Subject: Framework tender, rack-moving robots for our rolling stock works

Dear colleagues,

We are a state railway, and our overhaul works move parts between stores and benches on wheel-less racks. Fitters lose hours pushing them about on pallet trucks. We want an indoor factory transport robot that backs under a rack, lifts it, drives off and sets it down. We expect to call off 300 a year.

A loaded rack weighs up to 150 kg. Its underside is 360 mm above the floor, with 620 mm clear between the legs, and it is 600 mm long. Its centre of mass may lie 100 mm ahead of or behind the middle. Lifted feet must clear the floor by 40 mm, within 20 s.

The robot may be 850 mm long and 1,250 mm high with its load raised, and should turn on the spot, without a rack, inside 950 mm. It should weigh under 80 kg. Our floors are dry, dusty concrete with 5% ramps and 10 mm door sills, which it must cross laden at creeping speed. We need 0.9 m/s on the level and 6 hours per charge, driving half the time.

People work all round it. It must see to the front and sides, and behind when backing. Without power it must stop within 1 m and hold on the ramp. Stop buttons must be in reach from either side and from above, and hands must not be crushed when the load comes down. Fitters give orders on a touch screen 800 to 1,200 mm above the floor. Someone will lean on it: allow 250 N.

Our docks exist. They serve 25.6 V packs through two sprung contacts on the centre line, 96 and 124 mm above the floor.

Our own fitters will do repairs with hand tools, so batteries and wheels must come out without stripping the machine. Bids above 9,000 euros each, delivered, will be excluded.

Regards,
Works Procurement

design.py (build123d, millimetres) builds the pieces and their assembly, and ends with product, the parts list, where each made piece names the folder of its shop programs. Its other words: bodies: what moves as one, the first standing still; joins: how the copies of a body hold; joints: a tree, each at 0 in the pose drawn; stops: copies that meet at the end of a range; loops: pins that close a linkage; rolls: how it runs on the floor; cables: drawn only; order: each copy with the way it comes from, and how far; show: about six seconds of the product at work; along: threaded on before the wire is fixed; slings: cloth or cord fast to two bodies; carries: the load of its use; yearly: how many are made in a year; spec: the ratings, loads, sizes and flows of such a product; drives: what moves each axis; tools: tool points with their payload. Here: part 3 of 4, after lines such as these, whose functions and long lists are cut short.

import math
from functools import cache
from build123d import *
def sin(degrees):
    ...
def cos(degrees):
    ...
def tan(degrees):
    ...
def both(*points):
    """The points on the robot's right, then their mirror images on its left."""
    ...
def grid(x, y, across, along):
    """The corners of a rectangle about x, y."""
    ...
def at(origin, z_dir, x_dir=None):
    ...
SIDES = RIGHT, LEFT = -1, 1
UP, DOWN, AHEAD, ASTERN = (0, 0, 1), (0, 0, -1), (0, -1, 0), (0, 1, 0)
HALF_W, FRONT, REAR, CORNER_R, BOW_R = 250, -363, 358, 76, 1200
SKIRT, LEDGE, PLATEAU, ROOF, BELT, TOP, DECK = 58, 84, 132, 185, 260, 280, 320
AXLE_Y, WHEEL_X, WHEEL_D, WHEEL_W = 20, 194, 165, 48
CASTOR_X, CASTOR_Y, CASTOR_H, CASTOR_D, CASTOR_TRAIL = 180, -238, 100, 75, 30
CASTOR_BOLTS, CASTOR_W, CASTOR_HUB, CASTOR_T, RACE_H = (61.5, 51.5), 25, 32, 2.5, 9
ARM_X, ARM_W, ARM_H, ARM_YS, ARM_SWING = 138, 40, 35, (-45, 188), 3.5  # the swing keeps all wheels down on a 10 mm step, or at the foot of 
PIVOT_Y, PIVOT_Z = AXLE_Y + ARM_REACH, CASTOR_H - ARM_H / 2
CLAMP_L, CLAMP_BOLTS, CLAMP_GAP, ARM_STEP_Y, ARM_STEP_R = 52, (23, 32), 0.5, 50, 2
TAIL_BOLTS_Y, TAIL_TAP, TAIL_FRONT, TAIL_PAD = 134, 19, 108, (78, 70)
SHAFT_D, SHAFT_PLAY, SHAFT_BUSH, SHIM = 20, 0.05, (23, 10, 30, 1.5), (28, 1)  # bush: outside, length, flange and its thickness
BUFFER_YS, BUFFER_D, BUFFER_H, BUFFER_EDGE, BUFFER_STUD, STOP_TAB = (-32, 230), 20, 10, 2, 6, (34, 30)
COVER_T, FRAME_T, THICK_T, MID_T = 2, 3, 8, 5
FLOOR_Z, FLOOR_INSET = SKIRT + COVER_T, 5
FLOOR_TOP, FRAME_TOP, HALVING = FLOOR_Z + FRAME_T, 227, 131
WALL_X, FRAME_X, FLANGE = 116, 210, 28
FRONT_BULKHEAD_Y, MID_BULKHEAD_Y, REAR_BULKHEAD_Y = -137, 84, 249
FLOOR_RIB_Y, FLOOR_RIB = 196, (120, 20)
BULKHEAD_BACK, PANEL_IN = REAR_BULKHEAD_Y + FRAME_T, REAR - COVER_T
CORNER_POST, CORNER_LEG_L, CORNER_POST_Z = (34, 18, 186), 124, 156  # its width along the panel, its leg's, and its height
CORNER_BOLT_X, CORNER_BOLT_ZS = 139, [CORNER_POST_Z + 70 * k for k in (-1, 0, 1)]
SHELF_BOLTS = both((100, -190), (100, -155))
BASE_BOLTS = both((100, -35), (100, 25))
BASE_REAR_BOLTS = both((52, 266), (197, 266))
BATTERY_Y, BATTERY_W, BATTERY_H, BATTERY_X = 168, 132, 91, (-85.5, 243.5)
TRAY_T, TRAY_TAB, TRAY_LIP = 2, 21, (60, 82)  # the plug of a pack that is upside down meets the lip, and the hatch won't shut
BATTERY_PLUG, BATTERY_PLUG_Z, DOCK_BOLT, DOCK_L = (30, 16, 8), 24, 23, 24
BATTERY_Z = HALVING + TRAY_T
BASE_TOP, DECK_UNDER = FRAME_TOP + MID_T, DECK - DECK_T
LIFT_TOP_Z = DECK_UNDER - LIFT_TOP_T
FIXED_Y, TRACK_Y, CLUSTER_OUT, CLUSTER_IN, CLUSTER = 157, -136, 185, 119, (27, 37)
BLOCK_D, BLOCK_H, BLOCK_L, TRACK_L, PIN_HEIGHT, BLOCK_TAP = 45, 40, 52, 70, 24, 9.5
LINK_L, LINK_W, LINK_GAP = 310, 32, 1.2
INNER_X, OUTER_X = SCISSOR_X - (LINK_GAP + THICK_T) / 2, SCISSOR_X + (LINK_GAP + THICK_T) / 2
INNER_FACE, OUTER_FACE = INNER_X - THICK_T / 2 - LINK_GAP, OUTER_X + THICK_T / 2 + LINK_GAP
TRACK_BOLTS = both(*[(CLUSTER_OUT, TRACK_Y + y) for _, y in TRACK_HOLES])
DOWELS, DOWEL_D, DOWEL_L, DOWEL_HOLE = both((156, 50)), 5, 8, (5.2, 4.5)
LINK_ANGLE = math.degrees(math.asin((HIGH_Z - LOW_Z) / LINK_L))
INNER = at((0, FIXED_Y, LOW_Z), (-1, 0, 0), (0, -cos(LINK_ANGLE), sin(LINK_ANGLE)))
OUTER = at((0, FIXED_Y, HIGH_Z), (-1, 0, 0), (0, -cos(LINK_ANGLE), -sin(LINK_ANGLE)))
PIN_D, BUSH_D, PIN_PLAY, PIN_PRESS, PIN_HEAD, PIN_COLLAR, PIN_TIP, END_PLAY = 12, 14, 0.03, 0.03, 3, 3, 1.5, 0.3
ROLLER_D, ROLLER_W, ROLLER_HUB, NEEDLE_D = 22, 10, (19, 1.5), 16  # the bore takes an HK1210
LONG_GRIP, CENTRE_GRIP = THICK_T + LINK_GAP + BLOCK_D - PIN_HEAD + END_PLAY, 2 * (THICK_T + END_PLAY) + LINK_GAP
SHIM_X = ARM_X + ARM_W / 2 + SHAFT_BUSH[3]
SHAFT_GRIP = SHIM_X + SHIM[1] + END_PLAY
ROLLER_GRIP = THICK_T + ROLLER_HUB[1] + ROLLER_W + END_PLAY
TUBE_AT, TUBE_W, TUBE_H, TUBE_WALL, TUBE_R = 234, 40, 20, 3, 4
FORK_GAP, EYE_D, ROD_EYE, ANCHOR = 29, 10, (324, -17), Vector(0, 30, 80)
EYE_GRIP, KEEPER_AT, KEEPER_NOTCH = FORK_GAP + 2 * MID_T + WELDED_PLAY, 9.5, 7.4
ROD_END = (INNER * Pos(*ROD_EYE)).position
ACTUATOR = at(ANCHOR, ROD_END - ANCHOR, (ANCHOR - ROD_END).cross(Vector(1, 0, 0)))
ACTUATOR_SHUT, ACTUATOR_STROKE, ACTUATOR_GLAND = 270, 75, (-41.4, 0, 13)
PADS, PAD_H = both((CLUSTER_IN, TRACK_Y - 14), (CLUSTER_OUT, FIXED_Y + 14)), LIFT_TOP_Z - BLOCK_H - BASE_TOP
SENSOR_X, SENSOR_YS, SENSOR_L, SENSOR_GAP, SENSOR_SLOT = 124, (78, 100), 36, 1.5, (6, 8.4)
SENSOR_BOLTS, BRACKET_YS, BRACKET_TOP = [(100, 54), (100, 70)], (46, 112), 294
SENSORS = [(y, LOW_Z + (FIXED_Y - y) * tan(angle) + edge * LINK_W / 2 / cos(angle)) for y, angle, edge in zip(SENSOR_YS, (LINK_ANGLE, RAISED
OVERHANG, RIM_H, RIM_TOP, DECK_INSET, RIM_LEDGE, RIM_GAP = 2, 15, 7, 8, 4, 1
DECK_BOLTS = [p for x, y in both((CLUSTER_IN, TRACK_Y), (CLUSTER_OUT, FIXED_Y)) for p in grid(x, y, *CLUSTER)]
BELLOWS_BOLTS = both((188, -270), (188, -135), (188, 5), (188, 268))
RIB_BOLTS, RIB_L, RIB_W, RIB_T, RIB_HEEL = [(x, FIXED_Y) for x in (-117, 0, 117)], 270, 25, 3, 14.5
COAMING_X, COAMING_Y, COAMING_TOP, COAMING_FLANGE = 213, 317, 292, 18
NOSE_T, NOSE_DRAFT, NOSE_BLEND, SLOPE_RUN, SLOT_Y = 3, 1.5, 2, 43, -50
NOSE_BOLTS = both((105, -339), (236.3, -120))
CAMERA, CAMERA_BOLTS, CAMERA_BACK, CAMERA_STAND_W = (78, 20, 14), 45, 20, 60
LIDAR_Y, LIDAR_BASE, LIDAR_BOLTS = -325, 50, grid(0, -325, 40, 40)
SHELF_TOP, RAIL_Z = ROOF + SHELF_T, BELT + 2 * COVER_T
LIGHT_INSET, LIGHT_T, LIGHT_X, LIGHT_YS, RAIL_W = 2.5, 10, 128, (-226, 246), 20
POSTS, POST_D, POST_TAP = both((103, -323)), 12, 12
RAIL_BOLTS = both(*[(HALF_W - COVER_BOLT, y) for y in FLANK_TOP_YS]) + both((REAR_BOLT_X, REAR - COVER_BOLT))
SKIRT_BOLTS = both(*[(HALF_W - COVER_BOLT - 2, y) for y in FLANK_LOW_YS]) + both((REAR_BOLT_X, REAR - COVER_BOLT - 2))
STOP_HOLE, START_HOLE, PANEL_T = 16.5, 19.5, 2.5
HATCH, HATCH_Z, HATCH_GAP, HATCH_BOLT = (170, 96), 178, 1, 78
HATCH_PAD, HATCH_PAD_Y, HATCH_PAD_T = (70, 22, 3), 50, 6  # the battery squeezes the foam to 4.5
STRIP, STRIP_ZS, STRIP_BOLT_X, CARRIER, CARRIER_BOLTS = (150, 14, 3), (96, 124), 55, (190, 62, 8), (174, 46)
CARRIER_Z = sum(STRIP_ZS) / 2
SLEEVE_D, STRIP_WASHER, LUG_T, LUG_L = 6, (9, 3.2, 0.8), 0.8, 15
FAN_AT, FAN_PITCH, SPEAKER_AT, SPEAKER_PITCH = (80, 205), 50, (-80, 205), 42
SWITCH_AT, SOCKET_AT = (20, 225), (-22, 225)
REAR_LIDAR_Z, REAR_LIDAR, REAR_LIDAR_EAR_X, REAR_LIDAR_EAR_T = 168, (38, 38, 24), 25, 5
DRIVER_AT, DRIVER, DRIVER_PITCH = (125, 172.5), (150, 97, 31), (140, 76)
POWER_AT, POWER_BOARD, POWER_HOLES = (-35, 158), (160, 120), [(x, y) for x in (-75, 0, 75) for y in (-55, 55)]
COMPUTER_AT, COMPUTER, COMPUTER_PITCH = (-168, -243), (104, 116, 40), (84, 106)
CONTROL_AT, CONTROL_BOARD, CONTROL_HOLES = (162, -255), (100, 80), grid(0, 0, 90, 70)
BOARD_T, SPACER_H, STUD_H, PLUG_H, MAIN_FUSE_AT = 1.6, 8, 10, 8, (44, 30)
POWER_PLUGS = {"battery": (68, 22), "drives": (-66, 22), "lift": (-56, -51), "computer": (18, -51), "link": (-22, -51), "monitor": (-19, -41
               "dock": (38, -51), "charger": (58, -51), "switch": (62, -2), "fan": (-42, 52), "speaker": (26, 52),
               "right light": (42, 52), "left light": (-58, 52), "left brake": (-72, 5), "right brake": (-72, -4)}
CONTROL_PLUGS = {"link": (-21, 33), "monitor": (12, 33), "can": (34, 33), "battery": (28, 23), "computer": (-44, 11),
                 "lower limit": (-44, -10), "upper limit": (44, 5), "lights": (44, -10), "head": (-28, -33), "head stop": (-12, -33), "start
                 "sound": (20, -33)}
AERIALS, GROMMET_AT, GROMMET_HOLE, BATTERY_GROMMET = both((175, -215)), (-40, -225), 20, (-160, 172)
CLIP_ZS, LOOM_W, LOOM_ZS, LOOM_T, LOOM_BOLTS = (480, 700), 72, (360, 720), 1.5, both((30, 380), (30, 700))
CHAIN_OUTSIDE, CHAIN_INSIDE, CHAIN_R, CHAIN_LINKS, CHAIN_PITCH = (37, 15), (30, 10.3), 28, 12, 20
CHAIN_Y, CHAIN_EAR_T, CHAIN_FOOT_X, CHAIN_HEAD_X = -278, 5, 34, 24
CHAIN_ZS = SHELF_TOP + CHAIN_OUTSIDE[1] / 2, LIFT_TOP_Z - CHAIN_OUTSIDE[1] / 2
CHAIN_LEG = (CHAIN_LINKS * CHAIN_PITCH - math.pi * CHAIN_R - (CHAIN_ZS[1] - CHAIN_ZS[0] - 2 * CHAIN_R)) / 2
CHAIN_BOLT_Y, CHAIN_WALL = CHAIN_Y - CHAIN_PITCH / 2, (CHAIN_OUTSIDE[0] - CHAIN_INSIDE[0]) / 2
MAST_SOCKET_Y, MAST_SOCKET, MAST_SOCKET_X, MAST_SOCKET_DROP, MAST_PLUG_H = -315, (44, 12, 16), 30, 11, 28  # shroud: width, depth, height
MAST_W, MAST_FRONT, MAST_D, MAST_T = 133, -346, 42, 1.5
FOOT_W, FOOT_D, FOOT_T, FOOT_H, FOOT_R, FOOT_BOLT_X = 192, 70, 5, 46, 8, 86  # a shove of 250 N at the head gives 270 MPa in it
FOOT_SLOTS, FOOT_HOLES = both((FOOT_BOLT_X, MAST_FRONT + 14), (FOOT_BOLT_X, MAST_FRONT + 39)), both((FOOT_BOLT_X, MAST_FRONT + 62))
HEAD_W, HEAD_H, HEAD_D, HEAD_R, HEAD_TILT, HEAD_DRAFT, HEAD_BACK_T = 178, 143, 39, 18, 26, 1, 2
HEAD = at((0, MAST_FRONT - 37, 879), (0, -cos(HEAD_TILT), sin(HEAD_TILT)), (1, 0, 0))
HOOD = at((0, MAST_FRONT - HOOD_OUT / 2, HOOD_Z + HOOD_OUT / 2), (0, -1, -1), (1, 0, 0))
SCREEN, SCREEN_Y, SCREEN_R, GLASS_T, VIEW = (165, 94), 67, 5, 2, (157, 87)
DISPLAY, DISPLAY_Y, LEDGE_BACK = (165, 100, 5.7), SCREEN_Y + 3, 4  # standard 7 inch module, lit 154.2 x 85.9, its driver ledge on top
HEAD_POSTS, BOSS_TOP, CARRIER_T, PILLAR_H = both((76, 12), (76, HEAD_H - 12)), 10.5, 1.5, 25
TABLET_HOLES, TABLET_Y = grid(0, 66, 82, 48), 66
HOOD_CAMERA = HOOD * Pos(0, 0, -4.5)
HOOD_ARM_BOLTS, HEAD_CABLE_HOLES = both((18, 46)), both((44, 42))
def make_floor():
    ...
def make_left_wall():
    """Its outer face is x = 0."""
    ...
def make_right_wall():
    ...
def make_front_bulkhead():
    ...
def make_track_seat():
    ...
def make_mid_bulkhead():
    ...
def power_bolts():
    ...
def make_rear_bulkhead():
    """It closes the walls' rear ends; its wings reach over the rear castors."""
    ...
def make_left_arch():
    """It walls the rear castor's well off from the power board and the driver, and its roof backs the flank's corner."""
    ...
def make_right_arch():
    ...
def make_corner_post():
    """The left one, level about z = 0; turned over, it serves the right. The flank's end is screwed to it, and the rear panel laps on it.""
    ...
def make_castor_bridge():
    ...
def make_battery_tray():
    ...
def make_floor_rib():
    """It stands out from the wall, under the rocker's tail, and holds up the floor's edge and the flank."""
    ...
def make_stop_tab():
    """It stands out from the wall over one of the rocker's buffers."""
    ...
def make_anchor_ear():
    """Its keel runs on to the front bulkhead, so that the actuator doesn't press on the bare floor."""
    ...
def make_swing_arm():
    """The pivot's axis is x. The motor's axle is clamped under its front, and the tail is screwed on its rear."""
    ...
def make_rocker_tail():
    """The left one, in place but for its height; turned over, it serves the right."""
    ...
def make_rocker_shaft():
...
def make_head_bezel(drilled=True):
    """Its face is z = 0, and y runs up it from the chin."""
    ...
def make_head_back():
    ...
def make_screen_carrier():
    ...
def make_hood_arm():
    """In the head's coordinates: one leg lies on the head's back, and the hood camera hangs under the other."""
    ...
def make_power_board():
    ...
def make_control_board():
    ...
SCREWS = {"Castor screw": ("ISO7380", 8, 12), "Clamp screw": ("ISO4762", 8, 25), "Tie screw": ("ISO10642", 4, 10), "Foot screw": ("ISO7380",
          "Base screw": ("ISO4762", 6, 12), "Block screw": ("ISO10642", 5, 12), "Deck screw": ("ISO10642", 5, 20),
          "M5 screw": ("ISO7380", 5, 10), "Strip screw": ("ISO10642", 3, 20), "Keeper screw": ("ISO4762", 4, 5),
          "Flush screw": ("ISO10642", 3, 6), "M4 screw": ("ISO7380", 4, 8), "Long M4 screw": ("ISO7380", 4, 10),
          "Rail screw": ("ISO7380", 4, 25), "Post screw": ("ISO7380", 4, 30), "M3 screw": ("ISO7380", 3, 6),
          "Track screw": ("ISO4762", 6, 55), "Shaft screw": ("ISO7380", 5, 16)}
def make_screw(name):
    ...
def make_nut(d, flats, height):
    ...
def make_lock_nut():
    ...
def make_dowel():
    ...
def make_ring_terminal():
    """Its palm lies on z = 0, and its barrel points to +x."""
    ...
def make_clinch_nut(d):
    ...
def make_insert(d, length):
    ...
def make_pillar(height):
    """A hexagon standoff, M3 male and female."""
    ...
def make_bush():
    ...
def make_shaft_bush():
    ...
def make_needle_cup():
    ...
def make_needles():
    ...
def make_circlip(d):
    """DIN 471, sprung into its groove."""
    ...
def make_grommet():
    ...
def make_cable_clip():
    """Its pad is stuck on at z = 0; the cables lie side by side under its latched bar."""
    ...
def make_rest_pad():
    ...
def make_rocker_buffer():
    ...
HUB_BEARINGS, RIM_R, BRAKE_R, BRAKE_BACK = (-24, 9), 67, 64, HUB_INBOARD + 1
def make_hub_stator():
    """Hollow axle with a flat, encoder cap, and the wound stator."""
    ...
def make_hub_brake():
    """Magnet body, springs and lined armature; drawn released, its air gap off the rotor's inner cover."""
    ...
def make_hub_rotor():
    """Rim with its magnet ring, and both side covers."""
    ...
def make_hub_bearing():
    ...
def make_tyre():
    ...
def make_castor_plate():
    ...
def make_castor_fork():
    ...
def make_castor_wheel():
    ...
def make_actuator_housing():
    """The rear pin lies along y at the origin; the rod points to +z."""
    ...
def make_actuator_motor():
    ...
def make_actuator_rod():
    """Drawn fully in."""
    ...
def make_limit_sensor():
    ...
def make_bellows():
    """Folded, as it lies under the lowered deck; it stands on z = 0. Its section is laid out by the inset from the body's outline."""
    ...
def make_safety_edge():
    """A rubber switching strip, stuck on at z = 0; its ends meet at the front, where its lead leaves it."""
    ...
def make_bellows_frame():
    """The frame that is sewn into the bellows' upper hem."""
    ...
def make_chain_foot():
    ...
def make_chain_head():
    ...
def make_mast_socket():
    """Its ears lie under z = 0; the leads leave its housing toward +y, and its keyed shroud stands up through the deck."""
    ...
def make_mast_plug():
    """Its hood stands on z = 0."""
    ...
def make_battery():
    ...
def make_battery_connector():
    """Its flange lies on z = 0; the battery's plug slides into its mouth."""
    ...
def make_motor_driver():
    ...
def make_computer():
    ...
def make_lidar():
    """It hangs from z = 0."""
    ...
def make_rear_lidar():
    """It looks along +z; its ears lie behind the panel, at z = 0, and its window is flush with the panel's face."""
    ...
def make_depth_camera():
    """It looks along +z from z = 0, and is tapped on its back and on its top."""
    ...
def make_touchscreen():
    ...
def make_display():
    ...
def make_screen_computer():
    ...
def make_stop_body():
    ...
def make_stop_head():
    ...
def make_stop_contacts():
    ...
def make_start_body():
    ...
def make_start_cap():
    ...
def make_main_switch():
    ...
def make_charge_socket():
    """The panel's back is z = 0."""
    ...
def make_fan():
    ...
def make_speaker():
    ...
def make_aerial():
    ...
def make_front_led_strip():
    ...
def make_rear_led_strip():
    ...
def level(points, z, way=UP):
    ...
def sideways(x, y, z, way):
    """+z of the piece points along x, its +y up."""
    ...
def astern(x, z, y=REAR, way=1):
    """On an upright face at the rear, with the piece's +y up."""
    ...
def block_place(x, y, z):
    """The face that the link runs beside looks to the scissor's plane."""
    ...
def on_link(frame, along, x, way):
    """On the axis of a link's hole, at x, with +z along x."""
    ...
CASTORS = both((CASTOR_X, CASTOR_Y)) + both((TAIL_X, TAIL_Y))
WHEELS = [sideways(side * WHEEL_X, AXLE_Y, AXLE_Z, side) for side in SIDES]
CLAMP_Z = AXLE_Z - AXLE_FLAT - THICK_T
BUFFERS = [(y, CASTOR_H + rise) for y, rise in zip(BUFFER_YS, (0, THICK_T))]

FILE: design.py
# Each tab lies where the rounded edge of its buffer arrives at full swing
STOP_TABS = [(y, PIVOT_Z + (abs(y - PIVOT_Y) + BUFFER_D / 2 - BUFFER_EDGE) * sin(ARM_SWING) + (z + BUFFER_H - BUFFER_EDGE - PIVOT_Z) * cos(ARM_SWING) + BUFFER_EDGE)
             for y, z in BUFFERS]
FORKS = [Pos(x, y, CASTOR_H) * Rot(0, 0, -90) for x, y in CASTORS]
INNER_IN, INNER_OUT, OUTER_IN, OUTER_OUT = (x + way * THICK_T / 2 for x in (INNER_X, OUTER_X) for way in SIDES)
PIVOT_PINS = [on_link(frame, 0, side * (face + way * (BLOCK_D - PIN_HEAD)), way * side) for frame, face, way in ((INNER, INNER_FACE, -1), (OUTER, OUTER_FACE, 1)) for side in SIDES]
CENTRE_PINS = [on_link(INNER, LINK_L / 2, side * INNER_IN, -side) for side in SIDES]
ROLLER_PINS = [on_link(INNER, LINK_L, side * INNER_OUT, side) for side in SIDES] + [on_link(OUTER, LINK_L, side * OUTER_IN, -side) for side in SIDES]
ROLLERS = [place * Pos(0, 0, -ROLLER_GRIP + END_PLAY / 2) for place in ROLLER_PINS]
NEEDLES = [place * Pos(0, 0, ROLLER_W / 2) for place in ROLLERS]
EYE_PINS = [sideways(FORK_GAP / 2 + MID_T, eye.Y, eye.Z, LEFT) * Rot(0, 0, turn) for eye, turn in ((ANCHOR, 0), (ROD_END, -LINK_ANGLE))]
SHAFT_BUSHES = [sideways(side * (ARM_X + way * ARM_W / 2), PIVOT_Y, PIVOT_Z, side * way) for side in SIDES for way in SIDES]
BUSHES = ([on_link(INNER, 0, side * INNER_IN, -side) for side in SIDES]
          + [on_link(OUTER, along, side * x, side * way) for side in SIDES for along, x, way in ((0, OUTER_OUT, 1), (LINK_L / 2, OUTER_IN, -1))])
SENSOR_TIP = INNER_IN - SENSOR_GAP
CORNERS = [Pos(0, 0, (BELT + TOP) / 2) * Rot(0, turn, 0) for turn in (180, 0)]
NOSE_CAMERAS = [window_place(side) * Pos(0, 0, CAMERA[2] - CAMERA_BACK) for side in SIDES]
STOPS = [HEAD * place for place in stop_places()]
START, LOWER = HEAD * button_place(LEFT), HEAD * button_place(0)
POWER = astern(*POWER_AT, BULKHEAD_BACK + SPACER_H)
STUD_TOP = ROOF + STUD_H
CONNECTOR = sideways(BATTERY_X[0] - TRAY_T, BATTERY_Y, BATTERY_Z + BATTERY_PLUG_Z, RIGHT)
HATCH_BOLTS = [(BATTERY_Y + way * HATCH_BOLT, HATCH_Z) for way in SIDES]
STRIP_BOLTS = both(*[(STRIP_BOLT_X, z) for z in STRIP_ZS])
STRIP_BACK = PANEL_IN - CARRIER[2] - STRIP_WASHER[2]
LUG_BOLTS = STRIP_BOLTS[3], STRIP_BOLTS[0]  # plus, minus
LUGS = [astern(x, z, STRIP_BACK, -1) * Rot(0, 0, 180) for x, z in LUG_BOLTS]
MAST_PLUG = Pos(0, MAST_SOCKET_Y, LIFT_TOP_Z + MAST_SOCKET[2])
FAN_BOLTS, SPEAKER_BOLTS = grid(*FAN_AT, FAN_PITCH, FAN_PITCH), grid(*SPEAKER_AT, SPEAKER_PITCH, SPEAKER_PITCH)
TABLET_DEPTH = BOSS_TOP + SPACER_H
CORNER_BOLTS = both(*[(CORNER_BOLT_X, z) for z in CORNER_BOLT_ZS])
LOOM_FACE = MAST_REAR - MAST_T - LOOM_T


def behind_face(points, depth, way=DOWN):
    return [HEAD * place for place in level(points, -depth, way)]

# Screws of one size, by what they hold
SCREWED = {
    "M3 screw": {
        "power board": [POWER * Pos(x, y, BOARD_T) for x, y in POWER_HOLES],
        "control board": level(control_bolts(), STUD_TOP + BOARD_T),
        "computer": level(grid(*COMPUTER_AT, *COMPUTER_PITCH), STUD_TOP + 2),
        "lidar": level(LIDAR_BOLTS, SHELF_TOP),
        "rear lidar": [astern(x, z) for x, z in both((REAR_LIDAR_EAR_X, REAR_LIDAR_Z))],
        "loom": [astern(x, z, MAST_REAR) for x, z in LOOM_BOLTS],
        **{f"camera {k + 1}": [place * at((x, y, -CAMERA[2] - FRAME_T), DOWN) for x, y in both((CAMERA_BOLTS / 2, 0))] for k, place in enumerate(NOSE_CAMERAS)},
        "camera 3": [HOOD_CAMERA * at((x, CAMERA[1] / 2 + COVER_T, z), ASTERN) for x, z in both((CAMERA_BOLTS / 2, -CAMERA[2] / 2))],
        "hood arm": behind_face(HOOD_ARM_BOLTS, HEAD_D - HEAD_BACK_T - COVER_T, UP),
        "screen computer": behind_face(TABLET_HOLES, TABLET_DEPTH + BOARD_T),
        "head": behind_face(HEAD_POSTS, HEAD_D)},
    "Flush screw": {
        "hatch": [sideways(HALF_W, y, z, LEFT) for y, z in HATCH_BOLTS],
        "connector": [CONNECTOR * at((x, 0, -TRAY_T), DOWN) for x in (-DOCK_BOLT, DOCK_BOLT)]},
    "M4 screw": {
        "driver": [astern(x, z, BULKHEAD_BACK + 2.5) for x, z in grid(*DRIVER_AT, *DRIVER_PITCH)],
        "camera stands": level(camera_foot_bolts(), FLOOR_Z, DOWN),
        "skirts": level(SKIRT_BOLTS, SKIRT, DOWN),
        "corners": [astern(x, z) for x, z in CORNER_BOLTS],
        "sensor bracket": level(SENSOR_BOLTS, BASE_TOP + FRAME_T),
        "speaker": [astern(x, z) for x, z in SPEAKER_BOLTS],
        "bellows": level(BELLOWS_BOLTS, DECK_UNDER - COVER_T, DOWN)},
    "Long M4 screw": {
        "nose": level(NOSE_BOLTS, FLOOR_Z, DOWN),
        "posts": level(POSTS, ROOF, DOWN),
        "carrier": [astern(x, z) for x, z in grid(0, CARRIER_Z, *CARRIER_BOLTS)],
        "rib": level(RIB_BOLTS, DECK_UNDER - RIB_T, DOWN),
        "foot": level(FOOT_HOLES, DECK + FOOT_T),
        "chain": level(both((CHAIN_FOOT_X, CHAIN_BOLT_Y)), SHELF_TOP + CHAIN_EAR_T)},
    "Tie screw": {
        "upper blocks": level(tie_bolts(), DECK_UNDER),
        "chain head": level(harness_bolts()[:2], DECK_UNDER),
        "mast socket": level(harness_bolts()[2:], DECK_UNDER)},
    "M5 screw": {
        "shelf": level(SHELF_BOLTS, SHELF_TOP)},
    "Foot screw": {
        "foot slots": level(FOOT_SLOTS, DECK + FOOT_T)},
    "Rail screw": {
        "top plate": level(RAIL_BOLTS, TOP + COVER_T),
        "fan": [astern(x, z) for x, z in FAN_BOLTS]}}

# Self-clinching nuts, by the sheet that they are pressed into from behind
CLINCHED = {
    3: {"Battery tray-1": [sideways(HALF_W - COVER_T - TRAY_T, y, z, RIGHT) for y, z in HATCH_BOLTS],
        "Head back-1": behind_face(HOOD_ARM_BOLTS, HEAD_D), "Loom strip-1": [astern(x, z, LOOM_FACE, -1) for x, z in LOOM_BOLTS]},
    4: {"Floor plate-1": level(SKIRT_BOLTS, FLOOR_TOP),
        "Rear bulkhead-1": [astern(x, z, REAR_BULKHEAD_Y, -1) for x, z in grid(*DRIVER_AT, *DRIVER_PITCH)],
        "Camera stand-1": level(camera_foot_bolts()[:2], FLOOR_TOP + FRAME_T), "Camera stand-2": level(camera_foot_bolts()[2:], FLOOR_TOP + FRAME_T),
        "Right flank-1": level(RAIL_BOLTS[:3], RAIL_Z - COVER_T, DOWN), "Left flank-1": level(RAIL_BOLTS[3:6], RAIL_Z - COVER_T, DOWN),
        "Front shelf-1": level(both((CHAIN_FOOT_X, CHAIN_BOLT_Y)), ROOF, DOWN),
        **{f"Corner post-{k}": [astern(side * CORNER_BOLT_X, z, PANEL_IN - FRAME_T, -1) for z in CORNER_BOLT_ZS] for k, side in enumerate(SIDES, 1)}},
    5: {"Right wall-1": level(SHELF_BOLTS[:2], ROOF - FRAME_T, DOWN), "Left wall-1": level(SHELF_BOLTS[2:], ROOF - FRAME_T, DOWN),
        "Floor plate-1": level([(0, PIVOT_Y)], FLOOR_TOP)},
    6: {"Right wall-1": level(BASE_BOLTS[:2], FRAME_TOP - FRAME_T, DOWN), "Left wall-1": level(BASE_BOLTS[2:], FRAME_TOP - FRAME_T, DOWN),
        "Rear bulkhead-1": level(BASE_REAR_BOLTS, FRAME_TOP - FRAME_T, DOWN)}}


def clinch_nuts(d):
    return [place * make_clinch_nut(d) for places in CLINCHED[d].values() for place in places]


def screws(name):
    return [place * make_screw(name) for places in SCREWED[name].values() for place in places]


def copies(piece, places):
    return [place * piece for place in places]


if __name__ == "__main__":
    assembly = Compound(children=[
        Pos(0, 0, FLOOR_Z) * make_floor(),  # Floor plate-1
        Pos(-WALL_X, 0, 0) * make_right_wall(),  # Right wall-1
        Pos(WALL_X, 0, 0) * make_left_wall(),  # Left wall-1
        Pos(0, FRONT_BULKHEAD_Y, 0) * make_front_bulkhead(),  # Front bulkhead-1
        Pos(0, MID_BULKHEAD_Y, 0) * make_mid_bulkhead(),  # Mid bulkhead-1
        Pos(0, REAR_BULKHEAD_Y, 0) * make_rear_bulkhead(),  # Rear bulkhead-1
        Pos(0, CASTOR_Y, CASTOR_H) * make_castor_bridge(),  # Castor bridge-1
        Pos(0, BATTERY_Y, HALVING) * make_battery_tray(),  # Battery tray-1
        *copies(make_floor_rib(), [at((side * WALL_X, FLOOR_RIB_Y, FLOOR_TOP), UP, (side, 0, 0)) for side in SIDES]),  # Floor rib
        *copies(make_stop_tab(), [at((side * WALL_X, y, z), UP, (side, 0, 0)) for side in SIDES for y, z in STOP_TABS]),  # Stop tab
        *copies(make_anchor_ear(), level(both(((FORK_GAP + MID_T) / 2, ANCHOR.Y)), ANCHOR.Z)),  # Anchor ear
        *copies(make_track_seat(), level(both((CLUSTER_OUT, TRACK_Y)), FRAME_TOP)),  # Track seat
        Pos(0, 0, 0) * make_right_arch(),  # Right arch-1
        Pos(0, 0, 0) * make_left_arch(),  # Left arch-1
        *copies(make_corner_post(), [Pos(0, 0, CORNER_POST_Z) * Rot(0, turn, 0) for turn in (180, 0)]),  # Corner post

        *copies(make_castor_plate(), level(CASTORS, CASTOR_H)),  # Castor plate
        *copies(make_castor_fork(), FORKS),  # Castor fork
        *copies(make_castor_wheel(), FORKS),  # Castor wheel
        *copies(make_screw("Castor screw"), level([p for c in CASTORS for p in grid(*c, *CASTOR_BOLTS)], CASTOR_H - CASTOR_T, DOWN)),  # Castor screw

        *copies(make_swing_arm(), level(both((ARM_X, PIVOT_Y)), PIVOT_Z)),  # Swing arm
        *copies(make_hub_stator(), WHEELS),  # Hub stator
        *copies(make_hub_brake(), WHEELS),  # Hub brake
        *copies(make_hub_rotor(), WHEELS),  # Hub rotor
        *copies(make_hub_bearing(), [place * Pos(0, 0, z) for place in WHEELS for z in HUB_BEARINGS]),  # Hub bearing
        *copies(make_tyre(), WHEELS),  # Tyre
        *copies(make_axle_clamp(), level(both((ARM_X, AXLE_Y)), CLAMP_Z)),  # Axle clamp
        *copies(make_screw("Clamp screw"), [place for y, z, way in ((AXLE_Y, CLAMP_Z, DOWN), (TAIL_BOLTS_Y, CASTOR_H + THICK_T, UP)) for c in both((ARM_X, y)) for place in level(grid(*c, *CLAMP_BOLTS), z, way)]),  # Clamp screw
        *copies(make_rocker_tail(), [Pos(0, 0, CASTOR_H + THICK_T / 2) * Rot(0, turn, 0) for turn in (180, 0)]),  # Rocker tail
        *copies(make_rocker_buffer(), [Pos(side * ARM_X, y, z) for side in SIDES for y, z in BUFFERS]),  # Rocker buffer
        at((0, PIVOT_Y, PIVOT_Z), (1, 0, 0), UP) * make_rocker_shaft(),  # Rocker shaft-1
        at((0, PIVOT_Y, FLOOR_Z), DOWN) * make_screw("Shaft screw"),  # Shaft screw-1
        *copies(make_shaft_bush(), SHAFT_BUSHES),  # Shaft bush
        *copies(ring(SHIM[0], SHAFT_D + 0.1, SHIM[1]), [sideways(side * SHIM_X, PIVOT_Y, PIVOT_Z, side) for side in SIDES]),  # Shaft shim
        *copies(make_circlip(SHAFT_D), [sideways(side * SHAFT_GRIP, PIVOT_Y, PIVOT_Z, side) for side in SIDES]),  # Shaft circlip

        Pos(0, 0, FRAME_TOP) * make_lift_base(),  # Lift base-1
        *copies(make_screw("Base screw"), level(BASE_BOLTS + BASE_REAR_BOLTS, BASE_TOP)),  # Base screw
        *copies(make_pivot_block(), [block_place(*p) for p in both((CLUSTER_IN, FIXED_Y, BASE_TOP)) + both((CLUSTER_OUT, FIXED_Y, LIFT_TOP_Z))]),  # Pivot block
        *copies(make_roller_track(), [block_place(*p) for p in both((CLUSTER_IN, TRACK_Y, LIFT_TOP_Z)) + both((CLUSTER_OUT, TRACK_Y, BASE_TOP))]),  # Roller track
        *copies(make_screw("Block screw"), level(base_block_bolts(), FRAME_TOP, DOWN)),  # Block screw
        *copies(make_screw("Track screw"), level(TRACK_BOLTS, BASE_TOP + BLOCK_H)),  # Track screw
        *copies(make_inner_link(), [Pos(side * INNER_X, 0, 0) * INNER for side in SIDES]),  # Inner link
        *copies(make_outer_link(), [Pos(side * OUTER_X, 0, 0) * OUTER for side in SIDES]),  # Outer link
        INNER * Pos(TUBE_AT, 0) * make_cross_tube(),  # Cross tube-1
        *copies(make_rod_ear(), [INNER * Pos(TUBE_AT, 0, -side * (FORK_GAP + MID_T) / 2) for side in SIDES]),  # Rod ear
        *copies(make_bush(), BUSHES),  # Bush
        *copies(make_pivot_pin(), PIVOT_PINS),  # Pivot pin
        *copies(make_centre_pin(), CENTRE_PINS),  # Centre pin
        *copies(make_roller_pin(), ROLLER_PINS),  # Roller pin
        *copies(make_eye_pin(), EYE_PINS),  # Eye pin
        *copies(make_screw("Keeper screw"), [place * Pos(KEEPER_AT, 0) for place in EYE_PINS]),  # Keeper screw
        *copies(make_circlip(PIN_D), [p * at((0, 0, -grip), DOWN) for pins, grip in ((PIVOT_PINS, LONG_GRIP), (CENTRE_PINS, CENTRE_GRIP), (ROLLER_PINS, ROLLER_GRIP)) for p in pins]),  # Circlip
        *copies(make_circlip(EYE_D), [place * at((0, 0, -EYE_GRIP), DOWN) for place in EYE_PINS]),  # Eye circlip
        *copies(make_roller(), ROLLERS),  # Roller
        *copies(make_needle_cup(), NEEDLES),  # Needle cup
        *copies(make_needles(), NEEDLES),  # Needles
        ACTUATOR * make_actuator_housing(),  # Actuator housing-1
        ACTUATOR * make_actuator_motor(),  # Actuator motor-1
        ACTUATOR * Pos(0, 0, (ROD_END - ANCHOR).length - ACTUATOR_SHUT) * make_actuator_rod(),  # Actuator rod-1
        *copies(make_rest_pad(), level(PADS, BASE_TOP)),  # Rest pad
        Pos(SENSOR_X, 0, BASE_TOP) * make_sensor_bracket(),  # Sensor bracket-1
        *copies(make_limit_sensor(), [sideways(SENSOR_TIP, y, z, LEFT) for y, z in SENSORS]),  # Limit sensor
        *copies(make_nut(8, 13, 4), [sideways(x, y, z, way) for x, way in ((SENSOR_X - FRAME_T, RIGHT), (SENSOR_X, LEFT)) for y, z in SENSORS]),  # Sensor nut

        Pos(0, 0, DECK_UNDER) * make_lift_top(),  # Lift top-1
        *copies(make_dowel(), level(DOWELS, LIFT_TOP_Z)),  # Deck dowel
        Pos(0, CHAIN_BOLT_Y, SHELF_TOP) * make_chain_foot(),  # Chain foot-1
        at((0, CHAIN_BOLT_Y, LIFT_TOP_Z), DOWN, (1, 0, 0)) * make_chain_head(),  # Chain head-1
        Pos(0, MAST_SOCKET_Y, LIFT_TOP_Z) * make_mast_socket(),  # Mast socket-1
        MAST_PLUG * make_mast_plug(),  # Mast plug-1
        Pos(0, 0, DECK) * make_deck_plate(),  # Deck plate-1
        Pos(0, 0, DECK) * make_deck_rim(),  # Deck rim-1
        Pos(0, 0, DECK - RIM_H) * make_safety_edge(),  # Safety edge-1
        at((0, FIXED_Y, DECK_UNDER), DOWN, (-1, 0, 0)) * make_deck_rib(),  # Deck rib-1
        *copies(make_screw("Deck screw"), level(DECK_BOLTS, DECK)),  # Deck screw
        Pos(0, 0, COAMING_TOP) * make_bellows(),  # Bellows-1
        Pos(0, 0, DECK_UNDER) * make_bellows_frame(),  # Bellows frame-1
        Pos(0, 0, TOP) * make_top_plate(),  # Top plate-1
        *copies(make_side_coaming(), [at((side * COAMING_X, 0, TOP + COVER_T), UP, (0, side, 0)) for side in SIDES]),  # Side coaming
        *copies(make_end_coaming(), [at((0, way * COAMING_Y, TOP + COVER_T), UP, (-way, 0, 0)) for way in SIDES]),  # End coaming
        *copies(make_side_rail(), [at((side * (HALF_W - LIGHT_INSET), RAIL_Y, z), (0, 0, side), (0, 1, 0)) for side, z in ((RIGHT, TOP), (LEFT, RAIL_Z))]),  # Side rail
        at((0, REAR - LIGHT_INSET, RAIL_Z), UP, (-1, 0, 0)) * make_rear_rail(),  # Rear rail-1
        Pos(0, 0, BELT) * make_front_rail(),  # Front rail-1
        *copies(make_front_diffuser(), CORNERS),  # Front diffuser
        *copies(make_rear_diffuser(), CORNERS),  # Rear diffuser
        *copies(make_front_led_strip(), CORNERS),  # Front LED strip
        *copies(make_rear_led_strip(), CORNERS),  # Rear LED strip
        *copies(make_screw("Post screw"), level(POSTS, TOP + COVER_T)),  # Post screw

        Pos(0, 0, 0) * make_nose(),  # Nose-1
        *copies(make_nose_window(), [window_place(side) for side in SIDES]),  # Nose window
        *copies(make_nose_block(), level(NOSE_BOLTS, FLOOR_TOP)),  # Nose block
        *copies(make_insert(4, 8), level(NOSE_BOLTS, FLOOR_TOP, DOWN)),  # Nose insert
        *copies(make_aerial(), level(AERIALS, PLATEAU - NOSE_T)),  # Aerial
        *copies(make_camera_stand(), [stand_place(side) for side in SIDES]),  # Camera stand
        *copies(make_depth_camera(), NOSE_CAMERAS + [HOOD_CAMERA]),  # Depth camera
        Pos(0, 0, ROOF) * make_front_band(),  # Front band-1
        Pos(0, 0, ROOF) * make_front_shelf(),  # Front shelf-1
        *copies(make_shelf_post(), level(POSTS, SHELF_TOP)),  # Shelf post
        *copies(ring(4.2, 3, STUD_H), level(control_bolts() + grid(*COMPUTER_AT, *COMPUTER_PITCH), ROOF)),  # Shelf standoff
        *copies(make_grommet(), [Pos(*GROMMET_AT, SHELF_TOP), astern(*BATTERY_GROMMET, BULKHEAD_BACK)]),  # Grommet
        Pos(0, LIDAR_Y, ROOF) * make_lidar(),  # Lidar-1
        Pos(*COMPUTER_AT, STUD_TOP) * make_computer(),  # Navigation computer-1
        Pos(*CONTROL_AT, STUD_TOP) * make_control_board(),  # Control board-1

        Pos(0, 0, 0) * make_right_flank(),  # Right flank-1
        Pos(0, 0, 0) * make_left_flank(),  # Left flank-1
        Pos(0, REAR, 0) * make_rear_panel(),  # Rear panel-1
        *copies(make_stop_body(), STOPS),  # Stop body
        *copies(make_stop_head(), STOPS),  # Stop head
        *copies(ring(21, 16, 4), [place * at((0, 0, -PANEL_T), DOWN) for place in STOPS]),  # Stop nut
        *copies(make_stop_contacts(), [place * Pos(0, 0, -9.5) for place in STOPS]),  # Stop contacts
        sideways(HALF_W - COVER_T, BATTERY_Y, HATCH_Z, LEFT) * make_battery_hatch(),  # Battery hatch-1
        *copies(make_hatch_pad(), [at((HALF_W - COVER_T, BATTERY_Y + way * HATCH_PAD_Y, HATCH_Z), (-1, 0, 0), UP) for way in SIDES]),  # Hatch pad
        CONNECTOR * make_battery_connector(),  # Battery connector-1
        Pos(0, BATTERY_Y, BATTERY_Z) * make_battery(),  # Battery-1
        astern(*DRIVER_AT, BULKHEAD_BACK) * make_motor_driver(),  # Motor driver-1
        POWER * make_power_board(),  # Power board-1
        *copies(make_pillar(SPACER_H), [astern(x, z, BULKHEAD_BACK) for x, z in power_bolts()]),  # Board pillar
        astern(0, CARRIER_Z, PANEL_IN) * make_strip_carrier(),  # Strip carrier-1
        *copies(make_charging_strip(), [astern(0, z, PANEL_IN) for z in STRIP_ZS]),  # Charging strip
        *copies(make_screw("Strip screw"), [astern(x, z, PANEL_IN + STRIP[2]) for x, z in STRIP_BOLTS]),  # Strip screw
        *copies(ring(SLEEVE_D, 3.2, CARRIER[2]), [astern(x, z, PANEL_IN, -1) for x, z in STRIP_BOLTS]),  # Strip sleeve
        *copies(ring(*STRIP_WASHER), [astern(x, z, PANEL_IN - CARRIER[2], -1) for x, z in STRIP_BOLTS]),  # Strip washer
        *copies(make_ring_terminal(), LUGS),  # Ring terminal
        *copies(make_lock_nut(), [astern(*bolt, STRIP_BACK - LUG_T * (bolt in LUG_BOLTS), -1) for bolt in STRIP_BOLTS]),  # Strip nut
        astern(*SWITCH_AT) * make_main_switch(),  # Main switch-1
        astern(*SOCKET_AT, PANEL_IN) * make_charge_socket(),  # Charge socket-1
        astern(*SOCKET_AT) * make_nut(16, 18, 2),  # Socket nut-1
        astern(*FAN_AT, PANEL_IN, -1) * make_fan(),  # Fan-1
        astern(*SPEAKER_AT, PANEL_IN, -1) * make_speaker(),  # Speaker-1
        astern(0, REAR_LIDAR_Z, PANEL_IN) * make_rear_lidar(),  # Rear lidar-1
        *copies(make_nut(4, 7, 3.2), [astern(x, z, PANEL_IN - deep, -1) for bolts, deep in ((FAN_BOLTS, 15), (SPEAKER_BOLTS, 1.5)) for x, z in bolts]),  # Panel nut

        Pos(0, 0, 0) * make_mast_back(),  # Mast back-1
        Pos(0, 0, 0) * make_mast_front(),  # Mast front-1
        astern(0, 0, LOOM_FACE) * make_loom_strip(),  # Loom strip-1
        *copies(make_cable_clip(), [astern(0, z, LOOM_FACE, -1) for z in CLIP_ZS]),  # Cable clip
        Pos(0, 0, DECK) * make_mast_foot(),  # Mast foot-1
        HOOD * make_hood_window(),  # Hood window-1
        HEAD * make_hood_arm(),  # Hood arm-1
        HEAD * make_head_back(),  # Head back-1
        HEAD * make_head_bezel(),  # Head bezel-1
        *copies(make_insert(3, 6), behind_face(HEAD_POSTS, BOSS_TOP)),  # Head insert
        HEAD * Pos(0, SCREEN_Y) * make_touchscreen(),  # Touchscreen-1
        HEAD * Pos(0, DISPLAY_Y, -LEDGE_BACK) * make_display(),  # Display-1
        HEAD * Pos(0, 0, -BOSS_TOP) * make_screen_carrier(),  # Screen carrier-1
        *copies(make_pillar(PILLAR_H), behind_face(HEAD_POSTS, BOSS_TOP + CARRIER_T)),  # Head pillar
        *copies(ring(4.2, 3, SPACER_H), behind_face(TABLET_HOLES, BOSS_TOP)),  # Carrier standoff
        HEAD * Pos(0, 0, -TABLET_DEPTH) * make_screen_computer(),  # Screen computer-1
        START * make_start_body(),  # Start body-1
        START * make_start_cap(),  # Start cap-1
        START * at((0, 0, -PANEL_T), DOWN) * ring(23, 19, 3),  # Start nut-1
        LOWER * make_start_body(),  # Lowering body-1
        LOWER * make_start_cap(),  # Lowering cap-1
        LOWER * at((0, 0, -PANEL_T), DOWN) * ring(23, 19, 3),  # Lowering nut-1

        *screws("M3 screw"),  # M3 screw
        *screws("Flush screw"),  # Flush screw
        *screws("M4 screw"),  # M4 screw
        *screws("Long M4 screw"),  # Long M4 screw
        *screws("Rail screw"),  # Rail screw
        *screws("M5 screw"),  # M5 screw
        *screws("Tie screw"),  # Tie screw
        *screws("Foot screw"),  # Foot screw
        *clinch_nuts(3),  # M3 clinch nut
        *clinch_nuts(4),  # M4 clinch nut
        *clinch_nuts(5),  # M5 clinch nut

        *clinch_nuts(6),  # M6 clinch nut
    ])


# ---------------------------------------------------------------- the product

STEEL, SHEET, ALLOY, BAR = "mild steel S235", "steel DC01", "aluminium 5052-H32", "aluminium 6061-T6"
WHITE, BLACK, DARK, ZINC = "white paint", "black paint", "dark grey paint", "zinc steel"
MADE = {
    (STEEL, DARK): ["Floor plate", "Right wall", "Left wall", "Front bulkhead", "Mid bulkhead", "Rear bulkhead", "Castor bridge", "Battery tray",
                    "Floor rib", "Stop tab", "Anchor ear", "Track seat", "Corner post"],
    (SHEET, DARK): ["Right arch", "Left arch"],
    (STEEL, ZINC): ["Lift base", "Sensor bracket", "Camera stand", "Hood arm", "Rod ear"],
    ("structural steel S355", ZINC): ["Inner link", "Outer link", "Cross tube", "Axle clamp", "Rocker tail"],
    ("structural steel S355", WHITE): ["Mast foot"],
    ("case-hardening steel 16MnCr5", "blackened steel"): ["Pivot pin", "Centre pin", "Roller pin", "Eye pin", "Roller"],
    ("steel C45", "blackened steel"): ["Roller track"],
    ("hardened shaft steel", "blackened steel"): ["Rocker shaft"],
    (SHEET, WHITE): ["Mast back", "Mast front", "Head back"],
    (BAR, "aluminium"): ["Swing arm", "Pivot block", "Shelf post", "Deck rib"],
    (BAR, "#a9abad paint"): ["Deck plate"],
    ("aluminium 6063-T6", "#242527 paint"): ["Deck rim"],
    (ALLOY, BLACK): ["Top plate", "Side coaming", "End coaming"],
    (ALLOY, WHITE): ["Front band", "Front shelf", "Right flank", "Left flank", "Rear panel", "Battery hatch"],
    (ALLOY, "aluminium"): ["Screen carrier", "Lift top", "Loom strip"],
    ("ABS", "white plastic"): ["Nose", "Nose block", "Head bezel", "Side rail", "Rear rail", "Front rail"],
    ("acrylic", "#bfeeff plastic"): ["Front diffuser", "Rear diffuser"],
    ("acrylic", "black plastic"): ["Nose window", "Hood window"],
    ("acetal (POM)", "black plastic"): ["Strip carrier"],
    ("brass C260", "nickel"): ["Charging strip"],
    ("foam", "black rubber"): ["Hatch pad"],
    ("FR4", "green plastic"): ["Power board", "Control board"]}
PITCH = {3: 0.5, 4: 0.7, 5: 0.8, 6: 1, 8: 1.25}


def thread(d, start, end, male=False, pitch=None):
    return {"male": male, "d": d, "pitch": pitch or PITCH[d], "from": list(start), "to": list(end)}


def unit(name, **parts):
    """The pieces of one bought unit: material, finish, grams, and their threads if they have any."""
    return {part.replace("_", " "): {"bought": name, "material": material, "finish": finish, "grams": grams, **({"threads": threads} if threads else {})}
            for part, (material, finish, grams, *threads) in parts.items()}


def pillar_threads(height):
    return thread(3, (0, 0, -0.75), (0, 0, -6), True), thread(3, (0, 0, height), (0, 0, height - 6))


BOUGHT = {
    **{name: {"bought": f"{standard} M{d}x{length}"} for name, (standard, d, length) in SCREWS.items()},
    **{name: {"bought": size} for name, size in {
        **{f"M{d} clinch nut": f"CLINCH M{d}" for d in CLINCHED}, "Deck dowel": f"ISO2338 {DOWEL_D}x{DOWEL_L}", "Sensor nut": "ISO4035 M8x1", "Strip nut": "ISO10511 M3",
        "Panel nut": "ISO4032 M4", "Nose insert": "INSERT M4x8", "Head insert": "INSERT M3x6", "Shelf standoff": f"STANDOFF M3x{STUD_H}",
        "Carrier standoff": f"STANDOFF M3x{SPACER_H}"}.items()},
    **unit("large or penny washer ISO7093 M3, 9 x 0.8, brass", Strip_washer=("brass", "nickel", 0.4)),
    **unit("round spacer M3 x 8, plain, outside 6, nickel-plated brass", Strip_sleeve=("brass", "nickel", 1.4)),
    **unit("crimp ring terminal 2.5 mm2, M3", Ring_terminal=("tinned copper", "tin-plated steel", 0.7)),
    **unit("shim ring DIN 988 20 x 28 x 1", Shaft_shim=("spring steel", "bright steel", 2.4)),
    **unit("flanged composite bush 20 x 23 x 11.5, flange 30", Shaft_bush=("mild steel strip with sintered bronze and PTFE lining", "tin-plated steel", 12)),
    **unit("shaft circlip DIN 471 20 x 1.2, groove 19 x 1.3", Shaft_circlip=("spring steel", "blackened spring steel", 1.3)),
    **unit("male-female hexagon standoff M3 x 8 + 6, 5.5 across flats, brass", Board_pillar=("brass", "brass", 1.8, *pillar_threads(SPACER_H))),
    **unit("male-female hexagon standoff M3 x 25 + 6, 5.5 across flats, brass", Head_pillar=("brass", "brass", 5.6, *pillar_threads(PILLAR_H))),
    **unit("flanged composite bush 12 x 14 x 9, flange 20", Bush=("mild steel strip with sintered bronze and PTFE lining", "tin-plated steel", 4)),
    **unit("drawn cup needle bearing HK1210, 12 x 16 x 10", Needle_cup=("case-hardened sheet steel", "bright steel", 2.5),
           Needles=("bearing steel 100Cr6 needles in a steel cage", "bright steel", 2.1)),
    **unit("shaft circlip DIN 471 12 x 1, groove 11.5 x 1.1", Circlip=("spring steel", "blackened spring steel", 0.5)),
    **unit("shaft circlip DIN 471 10 x 1, groove 9.6 x 1.1", Eye_circlip=("spring steel", "blackened spring steel", 0.4)),
    **unit("rubber grommet for a 20 mm hole in a 3 mm panel, bore 15, flange 24", Grommet=("rubber", "black rubber", 2.2)),
    **unit("self-adhesive flat cable clip, 42 x 5 opening", Cable_clip=("pa66", "grey plastic", 3)),
    **unit("polyurethane stop buffer 30 x 36, 90 Shore A, stud M6 x 6",
           Rest_pad=("polyurethane on a steel plate", "black rubber", 41, thread(6, (0, 0, 0), (0, 0, -BUFFER_STUD), True))),
    **unit("polyurethane stop buffer 20 x 10, 90 Shore A, stud M6 x 6",
           Rocker_buffer=("polyurethane on a steel plate", "black rubber", 9, thread(6, (0, 0, 0), (0, 0, -BUFFER_STUD), True))),
    **unit("energy chain 10 x 30 inside, R28, 12 links of 20, with flanged end links and strain-relief combs",
           Chain_foot=("pa66", "black plastic", 8), Chain_head=("pa66", "black plastic", 8, *[thread(4, (x, 0, 0), (x, 0, CHAIN_EAR_T)) for x, in both((CHAIN_HEAD_X,))])),
    **unit("keyed, shielded rectangular connector, 25 poles, 5 A: panel socket with side outlet and M4 inserts, and latching plug",
           Mast_socket=("pbt and gilt brass", "black plastic", 24, *[thread(4, (x, 0, 0), (x, 0, -CHAIN_EAR_T)) for x, in both((MAST_SOCKET_X,))]),
           Mast_plug=("pbt and gilt brass", "grey plastic", 22)),
    **unit("swivel castor, top plate 77 x 67, 75 x 25 polyurethane, 75 kg", Castor_plate=("zinc steel", ZINC, 153),
           Castor_fork=("zinc steel", "blackened steel", 194), Castor_wheel=("polyurethane on nylon", "black rubber", 87)),
    **unit("brushless servo hub motor 6.5 inch, 24 V 250 W, 9 N m rated, 20 N m peak, Hall sensors, 4096-line encoder, spring-applied brake 16 N m 24 V 11 W",
           Hub_stator=("steel and copper", "copper", 1500), Hub_brake=("steel and copper", "blackened steel", 885),
           Hub_rotor=("aluminium, steel and magnets", "black paint", 950),
           Hub_bearing=("bearing steel", "bright steel", 65), Tyre=("polyurethane", "black rubber", 380)),
    **unit(f"electric linear actuator 24 V, 6000 N, 5 mm/s, stroke {ACTUATOR_STROKE}, self-locking, with built-in end switches",
           Actuator_housing=("aluminium and zinc", "aluminium", 819),
           Actuator_motor=("steel", BLACK, 525), Actuator_rod=("stainless steel", "chrome", 476)),
    **unit("inductive limit sensor M8 x 1, 3 mm range, 12 V", Limit_sensor=("brass", "nickel", 12, thread(8, (0, 0, 0), (0, 0, -SENSOR_L), True, 1))),
    **unit("lift-table bellows 474 x 695, three folds, 17 to 125 high with its taped hem, frame and eyelet",
           Bellows=("fabric", "black rubber", 290), Bellows_frame=("aluminium", BLACK, 230)),
    **unit("miniature safety edge 8 x 5, self-adhesive, 2.3 m, normally open with an 8k2 end resistor, trips under 25 N", Safety_edge=("rubber", "black rubber", 85)),
    **unit("LiFePO4 battery pack 25.6 V 25 Ah, 40 A, with protection board, thermistor, charge counter, CAN and recessed handle",
           Battery=("cells in an aluminium case", "#27509b paint", 5900)),
    **unit("blind-mate drawer connector, 2 poles 45 A and 3 signal poles, floating contacts, M3 inserts",
           Battery_connector=("pbt and silvered copper", "black plastic", 30, *[thread(3, (x, 0, 0), (x, 0, 6)) for x in (-DOCK_BOLT, DOCK_BOLT)])),
    **unit("dual hub motor servo driver 24 V, 2 x 15 A rated and 2 x 30 A peak in the phases, supply current limited to 35 A, CAN", Motor_driver=("aluminium", BLACK, 430)),
    **unit("fanless navigation computer 12 V 25 W with Wi-Fi and call radio", Navigation_computer=("aluminium", "aluminium", 520)),
    **unit("2D lidar 270 degrees, 25 m, 12 V 2 W, Ethernet",
           Lidar=("PC and aluminium", "black plastic", 160, *[thread(3, (x, y - LIDAR_Y, 0), (x, y - LIDAR_Y, -6)) for x, y in LIDAR_BOLTS])),
    **unit("solid-state time-of-flight lidar 120 x 65 degrees, 0.05 to 2 m, 38 x 38 x 24, USB 5 V 2 W",
           Rear_lidar=("PC and aluminium", "black plastic", 35, *[thread(3, (x, 0, 0), (x, 0, -REAR_LIDAR_EAR_T)) for x, in both((REAR_LIDAR_EAR_X,))])),
    **unit("depth camera 78 x 20 x 14, USB 5 V 2 W",
           Depth_camera=("aluminium", BLACK, 40, *[thread(3, (x, 0, -CAMERA[2]), (x, 0, 5 - CAMERA[2])) for x, in both((CAMERA_BOLTS / 2,))],
                         *[thread(3, (x, CAMERA[1] / 2, -CAMERA[2] / 2), (x, CAMERA[1] / 2 - 5, -CAMERA[2] / 2)) for x, in both((CAMERA_BOLTS / 2,))])),
    **unit("capacitive touch glass for a 7 inch display, 165 x 94 x 2", Touchscreen=("glass", "black plastic", 78)),
    **unit("7 inch TFT display module 1024 x 600, 165 x 100 x 5.7, 3 W", Display=("glass in a steel frame", "black plastic", 150)),
    **unit("Android screen computer 12 V 6 W", Screen_computer=("FR4", "green plastic", 60)),
    **unit("emergency stop button 16 mm, 29 mm head, twist release, 2 NC",
           Stop_body=("pa6", "red plastic", 5, thread(16, (0, 0, -9.5), (0, 0, -0.5), True, 1)), Stop_head=("pa6", "red plastic", 6),
           Stop_nut=("pa6", "grey plastic", 1.5, thread(16, (0, 0, 0), (0, 0, 4), pitch=1)), Stop_contacts=("pa6", "grey plastic", 5)),
    **unit("start push button 19 mm, 26 mm green head, momentary, 2 A",
           Start_body=("pa6", "#2f8f35 plastic", 9, thread(19, (0, 0, -24), (0, 0, -0.5), True, 1)), Start_cap=("pa6", "#3fae3a plastic", 3),
           Start_nut=("pa6", "grey plastic", 1, thread(19, (0, 0, 0), (0, 0, 3), pitch=1))),
    **unit("lowering push button 19 mm, 26 mm black head, momentary, 2 A",
           Lowering_body=("pa6", "black plastic", 9, thread(19, (0, 0, -24), (0, 0, -0.5), True, 1)), Lowering_cap=("pa6", "black plastic", 3),
           Lowering_nut=("pa6", "grey plastic", 1, thread(19, (0, 0, 0), (0, 0, 3), pitch=1))),
    **unit("rectangular rocker switch 31 x 25, cut-out 28.5 x 22, 2-pole, 30 A", Main_switch=("pa66", "black plastic", 15)),
    **unit("round charging socket M16 x 1 with its nut, 3 pins, 7 A",
           Charge_socket=("zinc alloy, nickel plated", "nickel", 12, thread(16, (0, 0, 0), (0, 0, 11.5), True, 1)),
           Socket_nut=("brass, nickel plated", "nickel", 1.4, thread(16, (0, 0, 0), (0, 0, 2), pitch=1))),
    **unit("60 mm fan, 15 deep, 12 V 1.5 W", Fan=("pbt, glass-filled", "black plastic", 41)),
    **unit("full-range loudspeaker 52 x 52 x 30, 8 ohm, 5 W", Speaker=("steel and ferrite", BLACK, 95)),
    **unit("adhesive patch aerial 46 x 16 with coaxial lead", Aerial=("FR4", "black plastic", 2)),
    **unit("COB LED strip 12 V 2 W, ice blue, 8 wide", Front_LED_strip=("polyurethane on a flexible circuit", "#bfeeff plastic", 4),
           Rear_LED_strip=("polyurethane on a flexible circuit", "#bfeeff plastic", 4))}
BOUGHT["Circlip"]["flexible"] = BOUGHT["Shaft circlip"]["flexible"] = BOUGHT["Eye circlip"]["flexible"] = BOUGHT["Grommet"]["flexible"] = True
BOUGHT["M5 screw"]["finish"] = BOUGHT["Foot screw"]["finish"] = BOUGHT["Long M4 screw"]["finish"] = BOUGHT["Flush screw"]["finish"] = ZINC


def no(name, *numbers):
    return [f"{name}-{k}" for k in numbers]


def first(name, count, start=1):
    return no(name, *range(start, start + count))


def holding(what):
    """The names of the screws that hold something."""
    for name, uses in SCREWED.items():
        if what in uses:
            before = list(uses)[:list(uses).index(what)]
            return first(name, len(uses[what]), 1 + sum(len(uses[use]) for use in before))


def nuts_in(sheet):
    """The names of the self-clinching nuts in a sheet."""
    return [f"M{d} clinch nut-{k}" for d, sheets in CLINCHED.items()
            for k, owner in enumerate([name for name, places in sheets.items() for _ in places], 1) if owner == sheet]


def put(names, way=UP, travel=40):
    return {"put": [names] if isinstance(names, str) else names, "from": [round(v, 4) for v in way], "travel": travel}


def group(name, start, *steps):
    return {"group": name, "steps": [{"put": [start] if isinstance(start, str) else start}, *steps]}


def clinched(name, sheet, way, *steps):
    """A sheet with its nuts pressed in from `way`."""
    return group(name, sheet, put(nuts_in(sheet), way, 5), *steps)


def out(side):
    return side, 0, 0


def normal(place, way=1):
    return tuple(Plane(place).z_dir * way)


def hinge(name, on, point, axis=(1, 0, 0), **more):
    return {"name": name, "type": "hinge", "on": on, "moves": name, "at": list(point), "axis": list(axis), **more}


def pairs(kind, these, those):
    those = those * len(these) if len(those) == 1 else those
    return [[a, b, kind] for a, b in zip(these, those)]


HANDS = ((1, RIGHT, "right"), (2, LEFT, "left"))
CASTOR_NAMES = [f"{end} {hand} castor" for end in ("front", "rear") for hand in ("right", "left")]
ROLLER_NAMES = [f"{end} {hand} roller" for end in ("upper", "lower") for hand in ("right", "left")]
WALLS, FLANKS = ["Right wall-1", "Left wall-1"], ["Right flank-1", "Left flank-1"]
BULKHEADS, ARCHES = ["Front bulkhead-1", "Mid bulkhead-1", "Rear bulkhead-1"], ["Right arch-1", "Left arch-1"]
STOP_PARTS = "Stop body", "Stop head", "Stop nut", "Stop contacts"


def stop_button_steps(k):
    way = normal(STOPS[k - 1])
    back = normal(STOPS[k - 1], -1)
    return [put([f"Stop body-{k}", f"Stop head-{k}"], way, 15), put(f"Stop nut-{k}", back, 10), put(f"Stop contacts-{k}", back, 3)]


def castor_steps(k):
    return [put([f"Castor {part}-{k}" for part in ("plate", "fork", "wheel")], DOWN, 50),
            *[{"put": first("Castor screw", 2, 4 * k - 2 + way), "path": [[0, 0, -14], [6 * way, 0, 0], [0, 0, -90]]} for way in SIDES]]


def rocker_steps(k, side, hand):
    """The rocker slides onto the shaft from the side; its motor comes and goes from below."""
    return [
        group(f"{hand} rocker", f"Swing arm-{k}", put(f"Shaft bush-{2 * k - 1}", out(-side), 12), put(f"Shaft bush-{2 * k}", out(side), 12),
              put(f"Rocker tail-{k}", travel=10), put(first("Clamp screw", 4, 4 * k + 5), travel=30), put(first("Rocker buffer", 2, 2 * k - 1), travel=10),
              *castor_steps(k + 2)),
        put(f"@{hand} rocker", out(side), 140), put(f"Shaft shim-{k}", out(side), 8), put(f"Shaft circlip-{k}", out(side), 5),
        put([f"Hub stator-{k}", f"Hub brake-{k}", f"Hub rotor-{k}", *no("Hub bearing", 2 * k - 1, 2 * k), f"Tyre-{k}"], DOWN, 110),
        put(f"Axle clamp-{k}", DOWN, 20), put(first("Clamp screw", 4, 4 * k - 3), DOWN, 30)]


def roller_steps(k, pin_way):
    """Roller k on its pin, which is pressed in from pin_way."""
    return [put(f"Roller pin-{k}", out(pin_way), 25),
            group(f"roller {k}", f"Roller-{k}", put([f"Needle cup-{k}", f"Needles-{k}"], out(pin_way), 14)),
            put(f"@roller {k}", out(-pin_way), 16), put(f"Circlip-{k + 6}", out(-pin_way), 5)]


def pivot_steps(k, pin_way):
    """Block k, with its pin pressed in, goes into a link's bush from pin_way."""
    return [group(f"pivot {k}", f"Pivot block-{k}", put(f"Pivot pin-{k}", out(pin_way), 60)), put(f"@pivot {k}", out(pin_way), 15),
            put(f"Circlip-{k}", out(-pin_way), 5)]


def outer_link_steps(k, side, hand):
    return [group(f"{hand} outer link", f"Outer link-{k}", put(f"Bush-{1 + 2 * k}", out(side), 10), put(f"Bush-{2 + 2 * k}", out(-side), 10),
                  *roller_steps(k + 2, -side), *pivot_steps(k + 2, side)),
            put(f"@{hand} outer link", out(side), 80), put(f"Circlip-{k + 4}", out(side), 5),
            put(f"Roller track-{k + 2}", out(side), 20), put(first("Block screw", 4, 8 * k - 7), DOWN, 15)]


def flank_steps(k, side, hand):
    return [clinched(f"{hand} flank", FLANKS[k - 1], DOWN),
            put(f"@{hand} flank", out(side), 130)]


def cable(d, colour, *way):
    """Straight runs between corners that are bent to 3.5 diameters. A name among them says which body holds the corners after it."""
    corners, body = [], "frame"
    for item in way:
        if isinstance(item, str):
            body = item
        else:
            corners.append((body, Vector(item)))
    runs = [b - a for (_, a), (_, b) in zip(corners, corners[1:])]
    through = [(*corners[0], runs[0])]
    for (body, corner), before, after in zip(corners[1:], runs, runs[1:]):
        reach = min(3.5 * d * tan(before.get_angle(after) / 2) + 0.5, before.length / 2 - 0.1, after.length / 2 - 0.1)
        through += [(body, corner - before.normalized() * reach, before), (body, corner + after.normalized() * reach, after)]
    through.append((*corners[-1], runs[-1]))
    return {"d": d, "finish": f"{colour} rubber",
            "through": [[body, [round(v, 1) for v in point], [round(v, 3) for v in run.normalized()]] for body, point, run in through]}


def twin(colour, spread, *way, tabs=None):
    """Two wires that lie `spread` apart; on their last run they part to terminals that lie `tabs` apart."""
    wires = []
    for half, shade in ((0.5, colour), (-0.5, "black")):
        corners = [item if isinstance(item, str) else Vector(item) + Vector(tabs if tabs and k >= len(way) - 2 else spread) * half
                   for k, item in enumerate(way)]
        wires.append(cable(1.6, shade, *corners))
    return wires


def leaving(place, reach):
    """The mouth of a plug, and a corner straight before it."""
    return [place.position, (place * Pos(0, 0, reach)).position]


def power(plug, reach, pin=0):
    return leaving(POWER * Pos(*POWER_PLUGS[plug], BOARD_T + PLUG_H) * Pos(0, pin), reach)


def control(plug, reach):
    return leaving(Pos(*CONTROL_AT, STUD_TOP) * Pos(*CONTROL_PLUGS[plug], BOARD_T + PLUG_H), reach)


def driver(socket, reach):
    return leaving(astern(*DRIVER_AT, BULKHEAD_BACK) * Pos(30 * socket - 45, -34, DRIVER[2] + 6), reach)


def computer(socket, tier, reach):
    return leaving(sideways(COMPUTER_AT[0] + COMPUTER[0] / 2 - 3, COMPUTER_AT[1] + 15 * socket - 37.5, STUD_TOP + 11 + 12 * tier, LEFT), reach)


def trunk(x, y=322, z=87):
    """Under the power board and the battery, over the rockers' shaft, past the actuator, and up onto the front shelf."""
    return [(x, y, z), (x, 240, z), (x, 195, 112), (x, -40, 112), (x, -110, 206), (x, -180, 206)]


def in_chain(d, colour, lane, start, end):
    """A run along the energy chain, from y = start on the shelf to y = end under the deck. At full stroke its 240 span 237."""
    (low, high), apex = CHAIN_ZS, CHAIN_Y + CHAIN_LEG + CHAIN_R
    return {"d": d, "finish": f"{colour} rubber", "through": [
        [body, [lane, round(y, 1), z], list(way)] for body, y, z, way in (
            ("frame", start, low, ASTERN), ("frame", apex - CHAIN_R, low, ASTERN), ("frame", apex, low + CHAIN_R, UP),
            ("deck", apex, high - CHAIN_R, UP), ("deck", apex - CHAIN_R, high, AHEAD), ("deck", end, high, AHEAD))]}
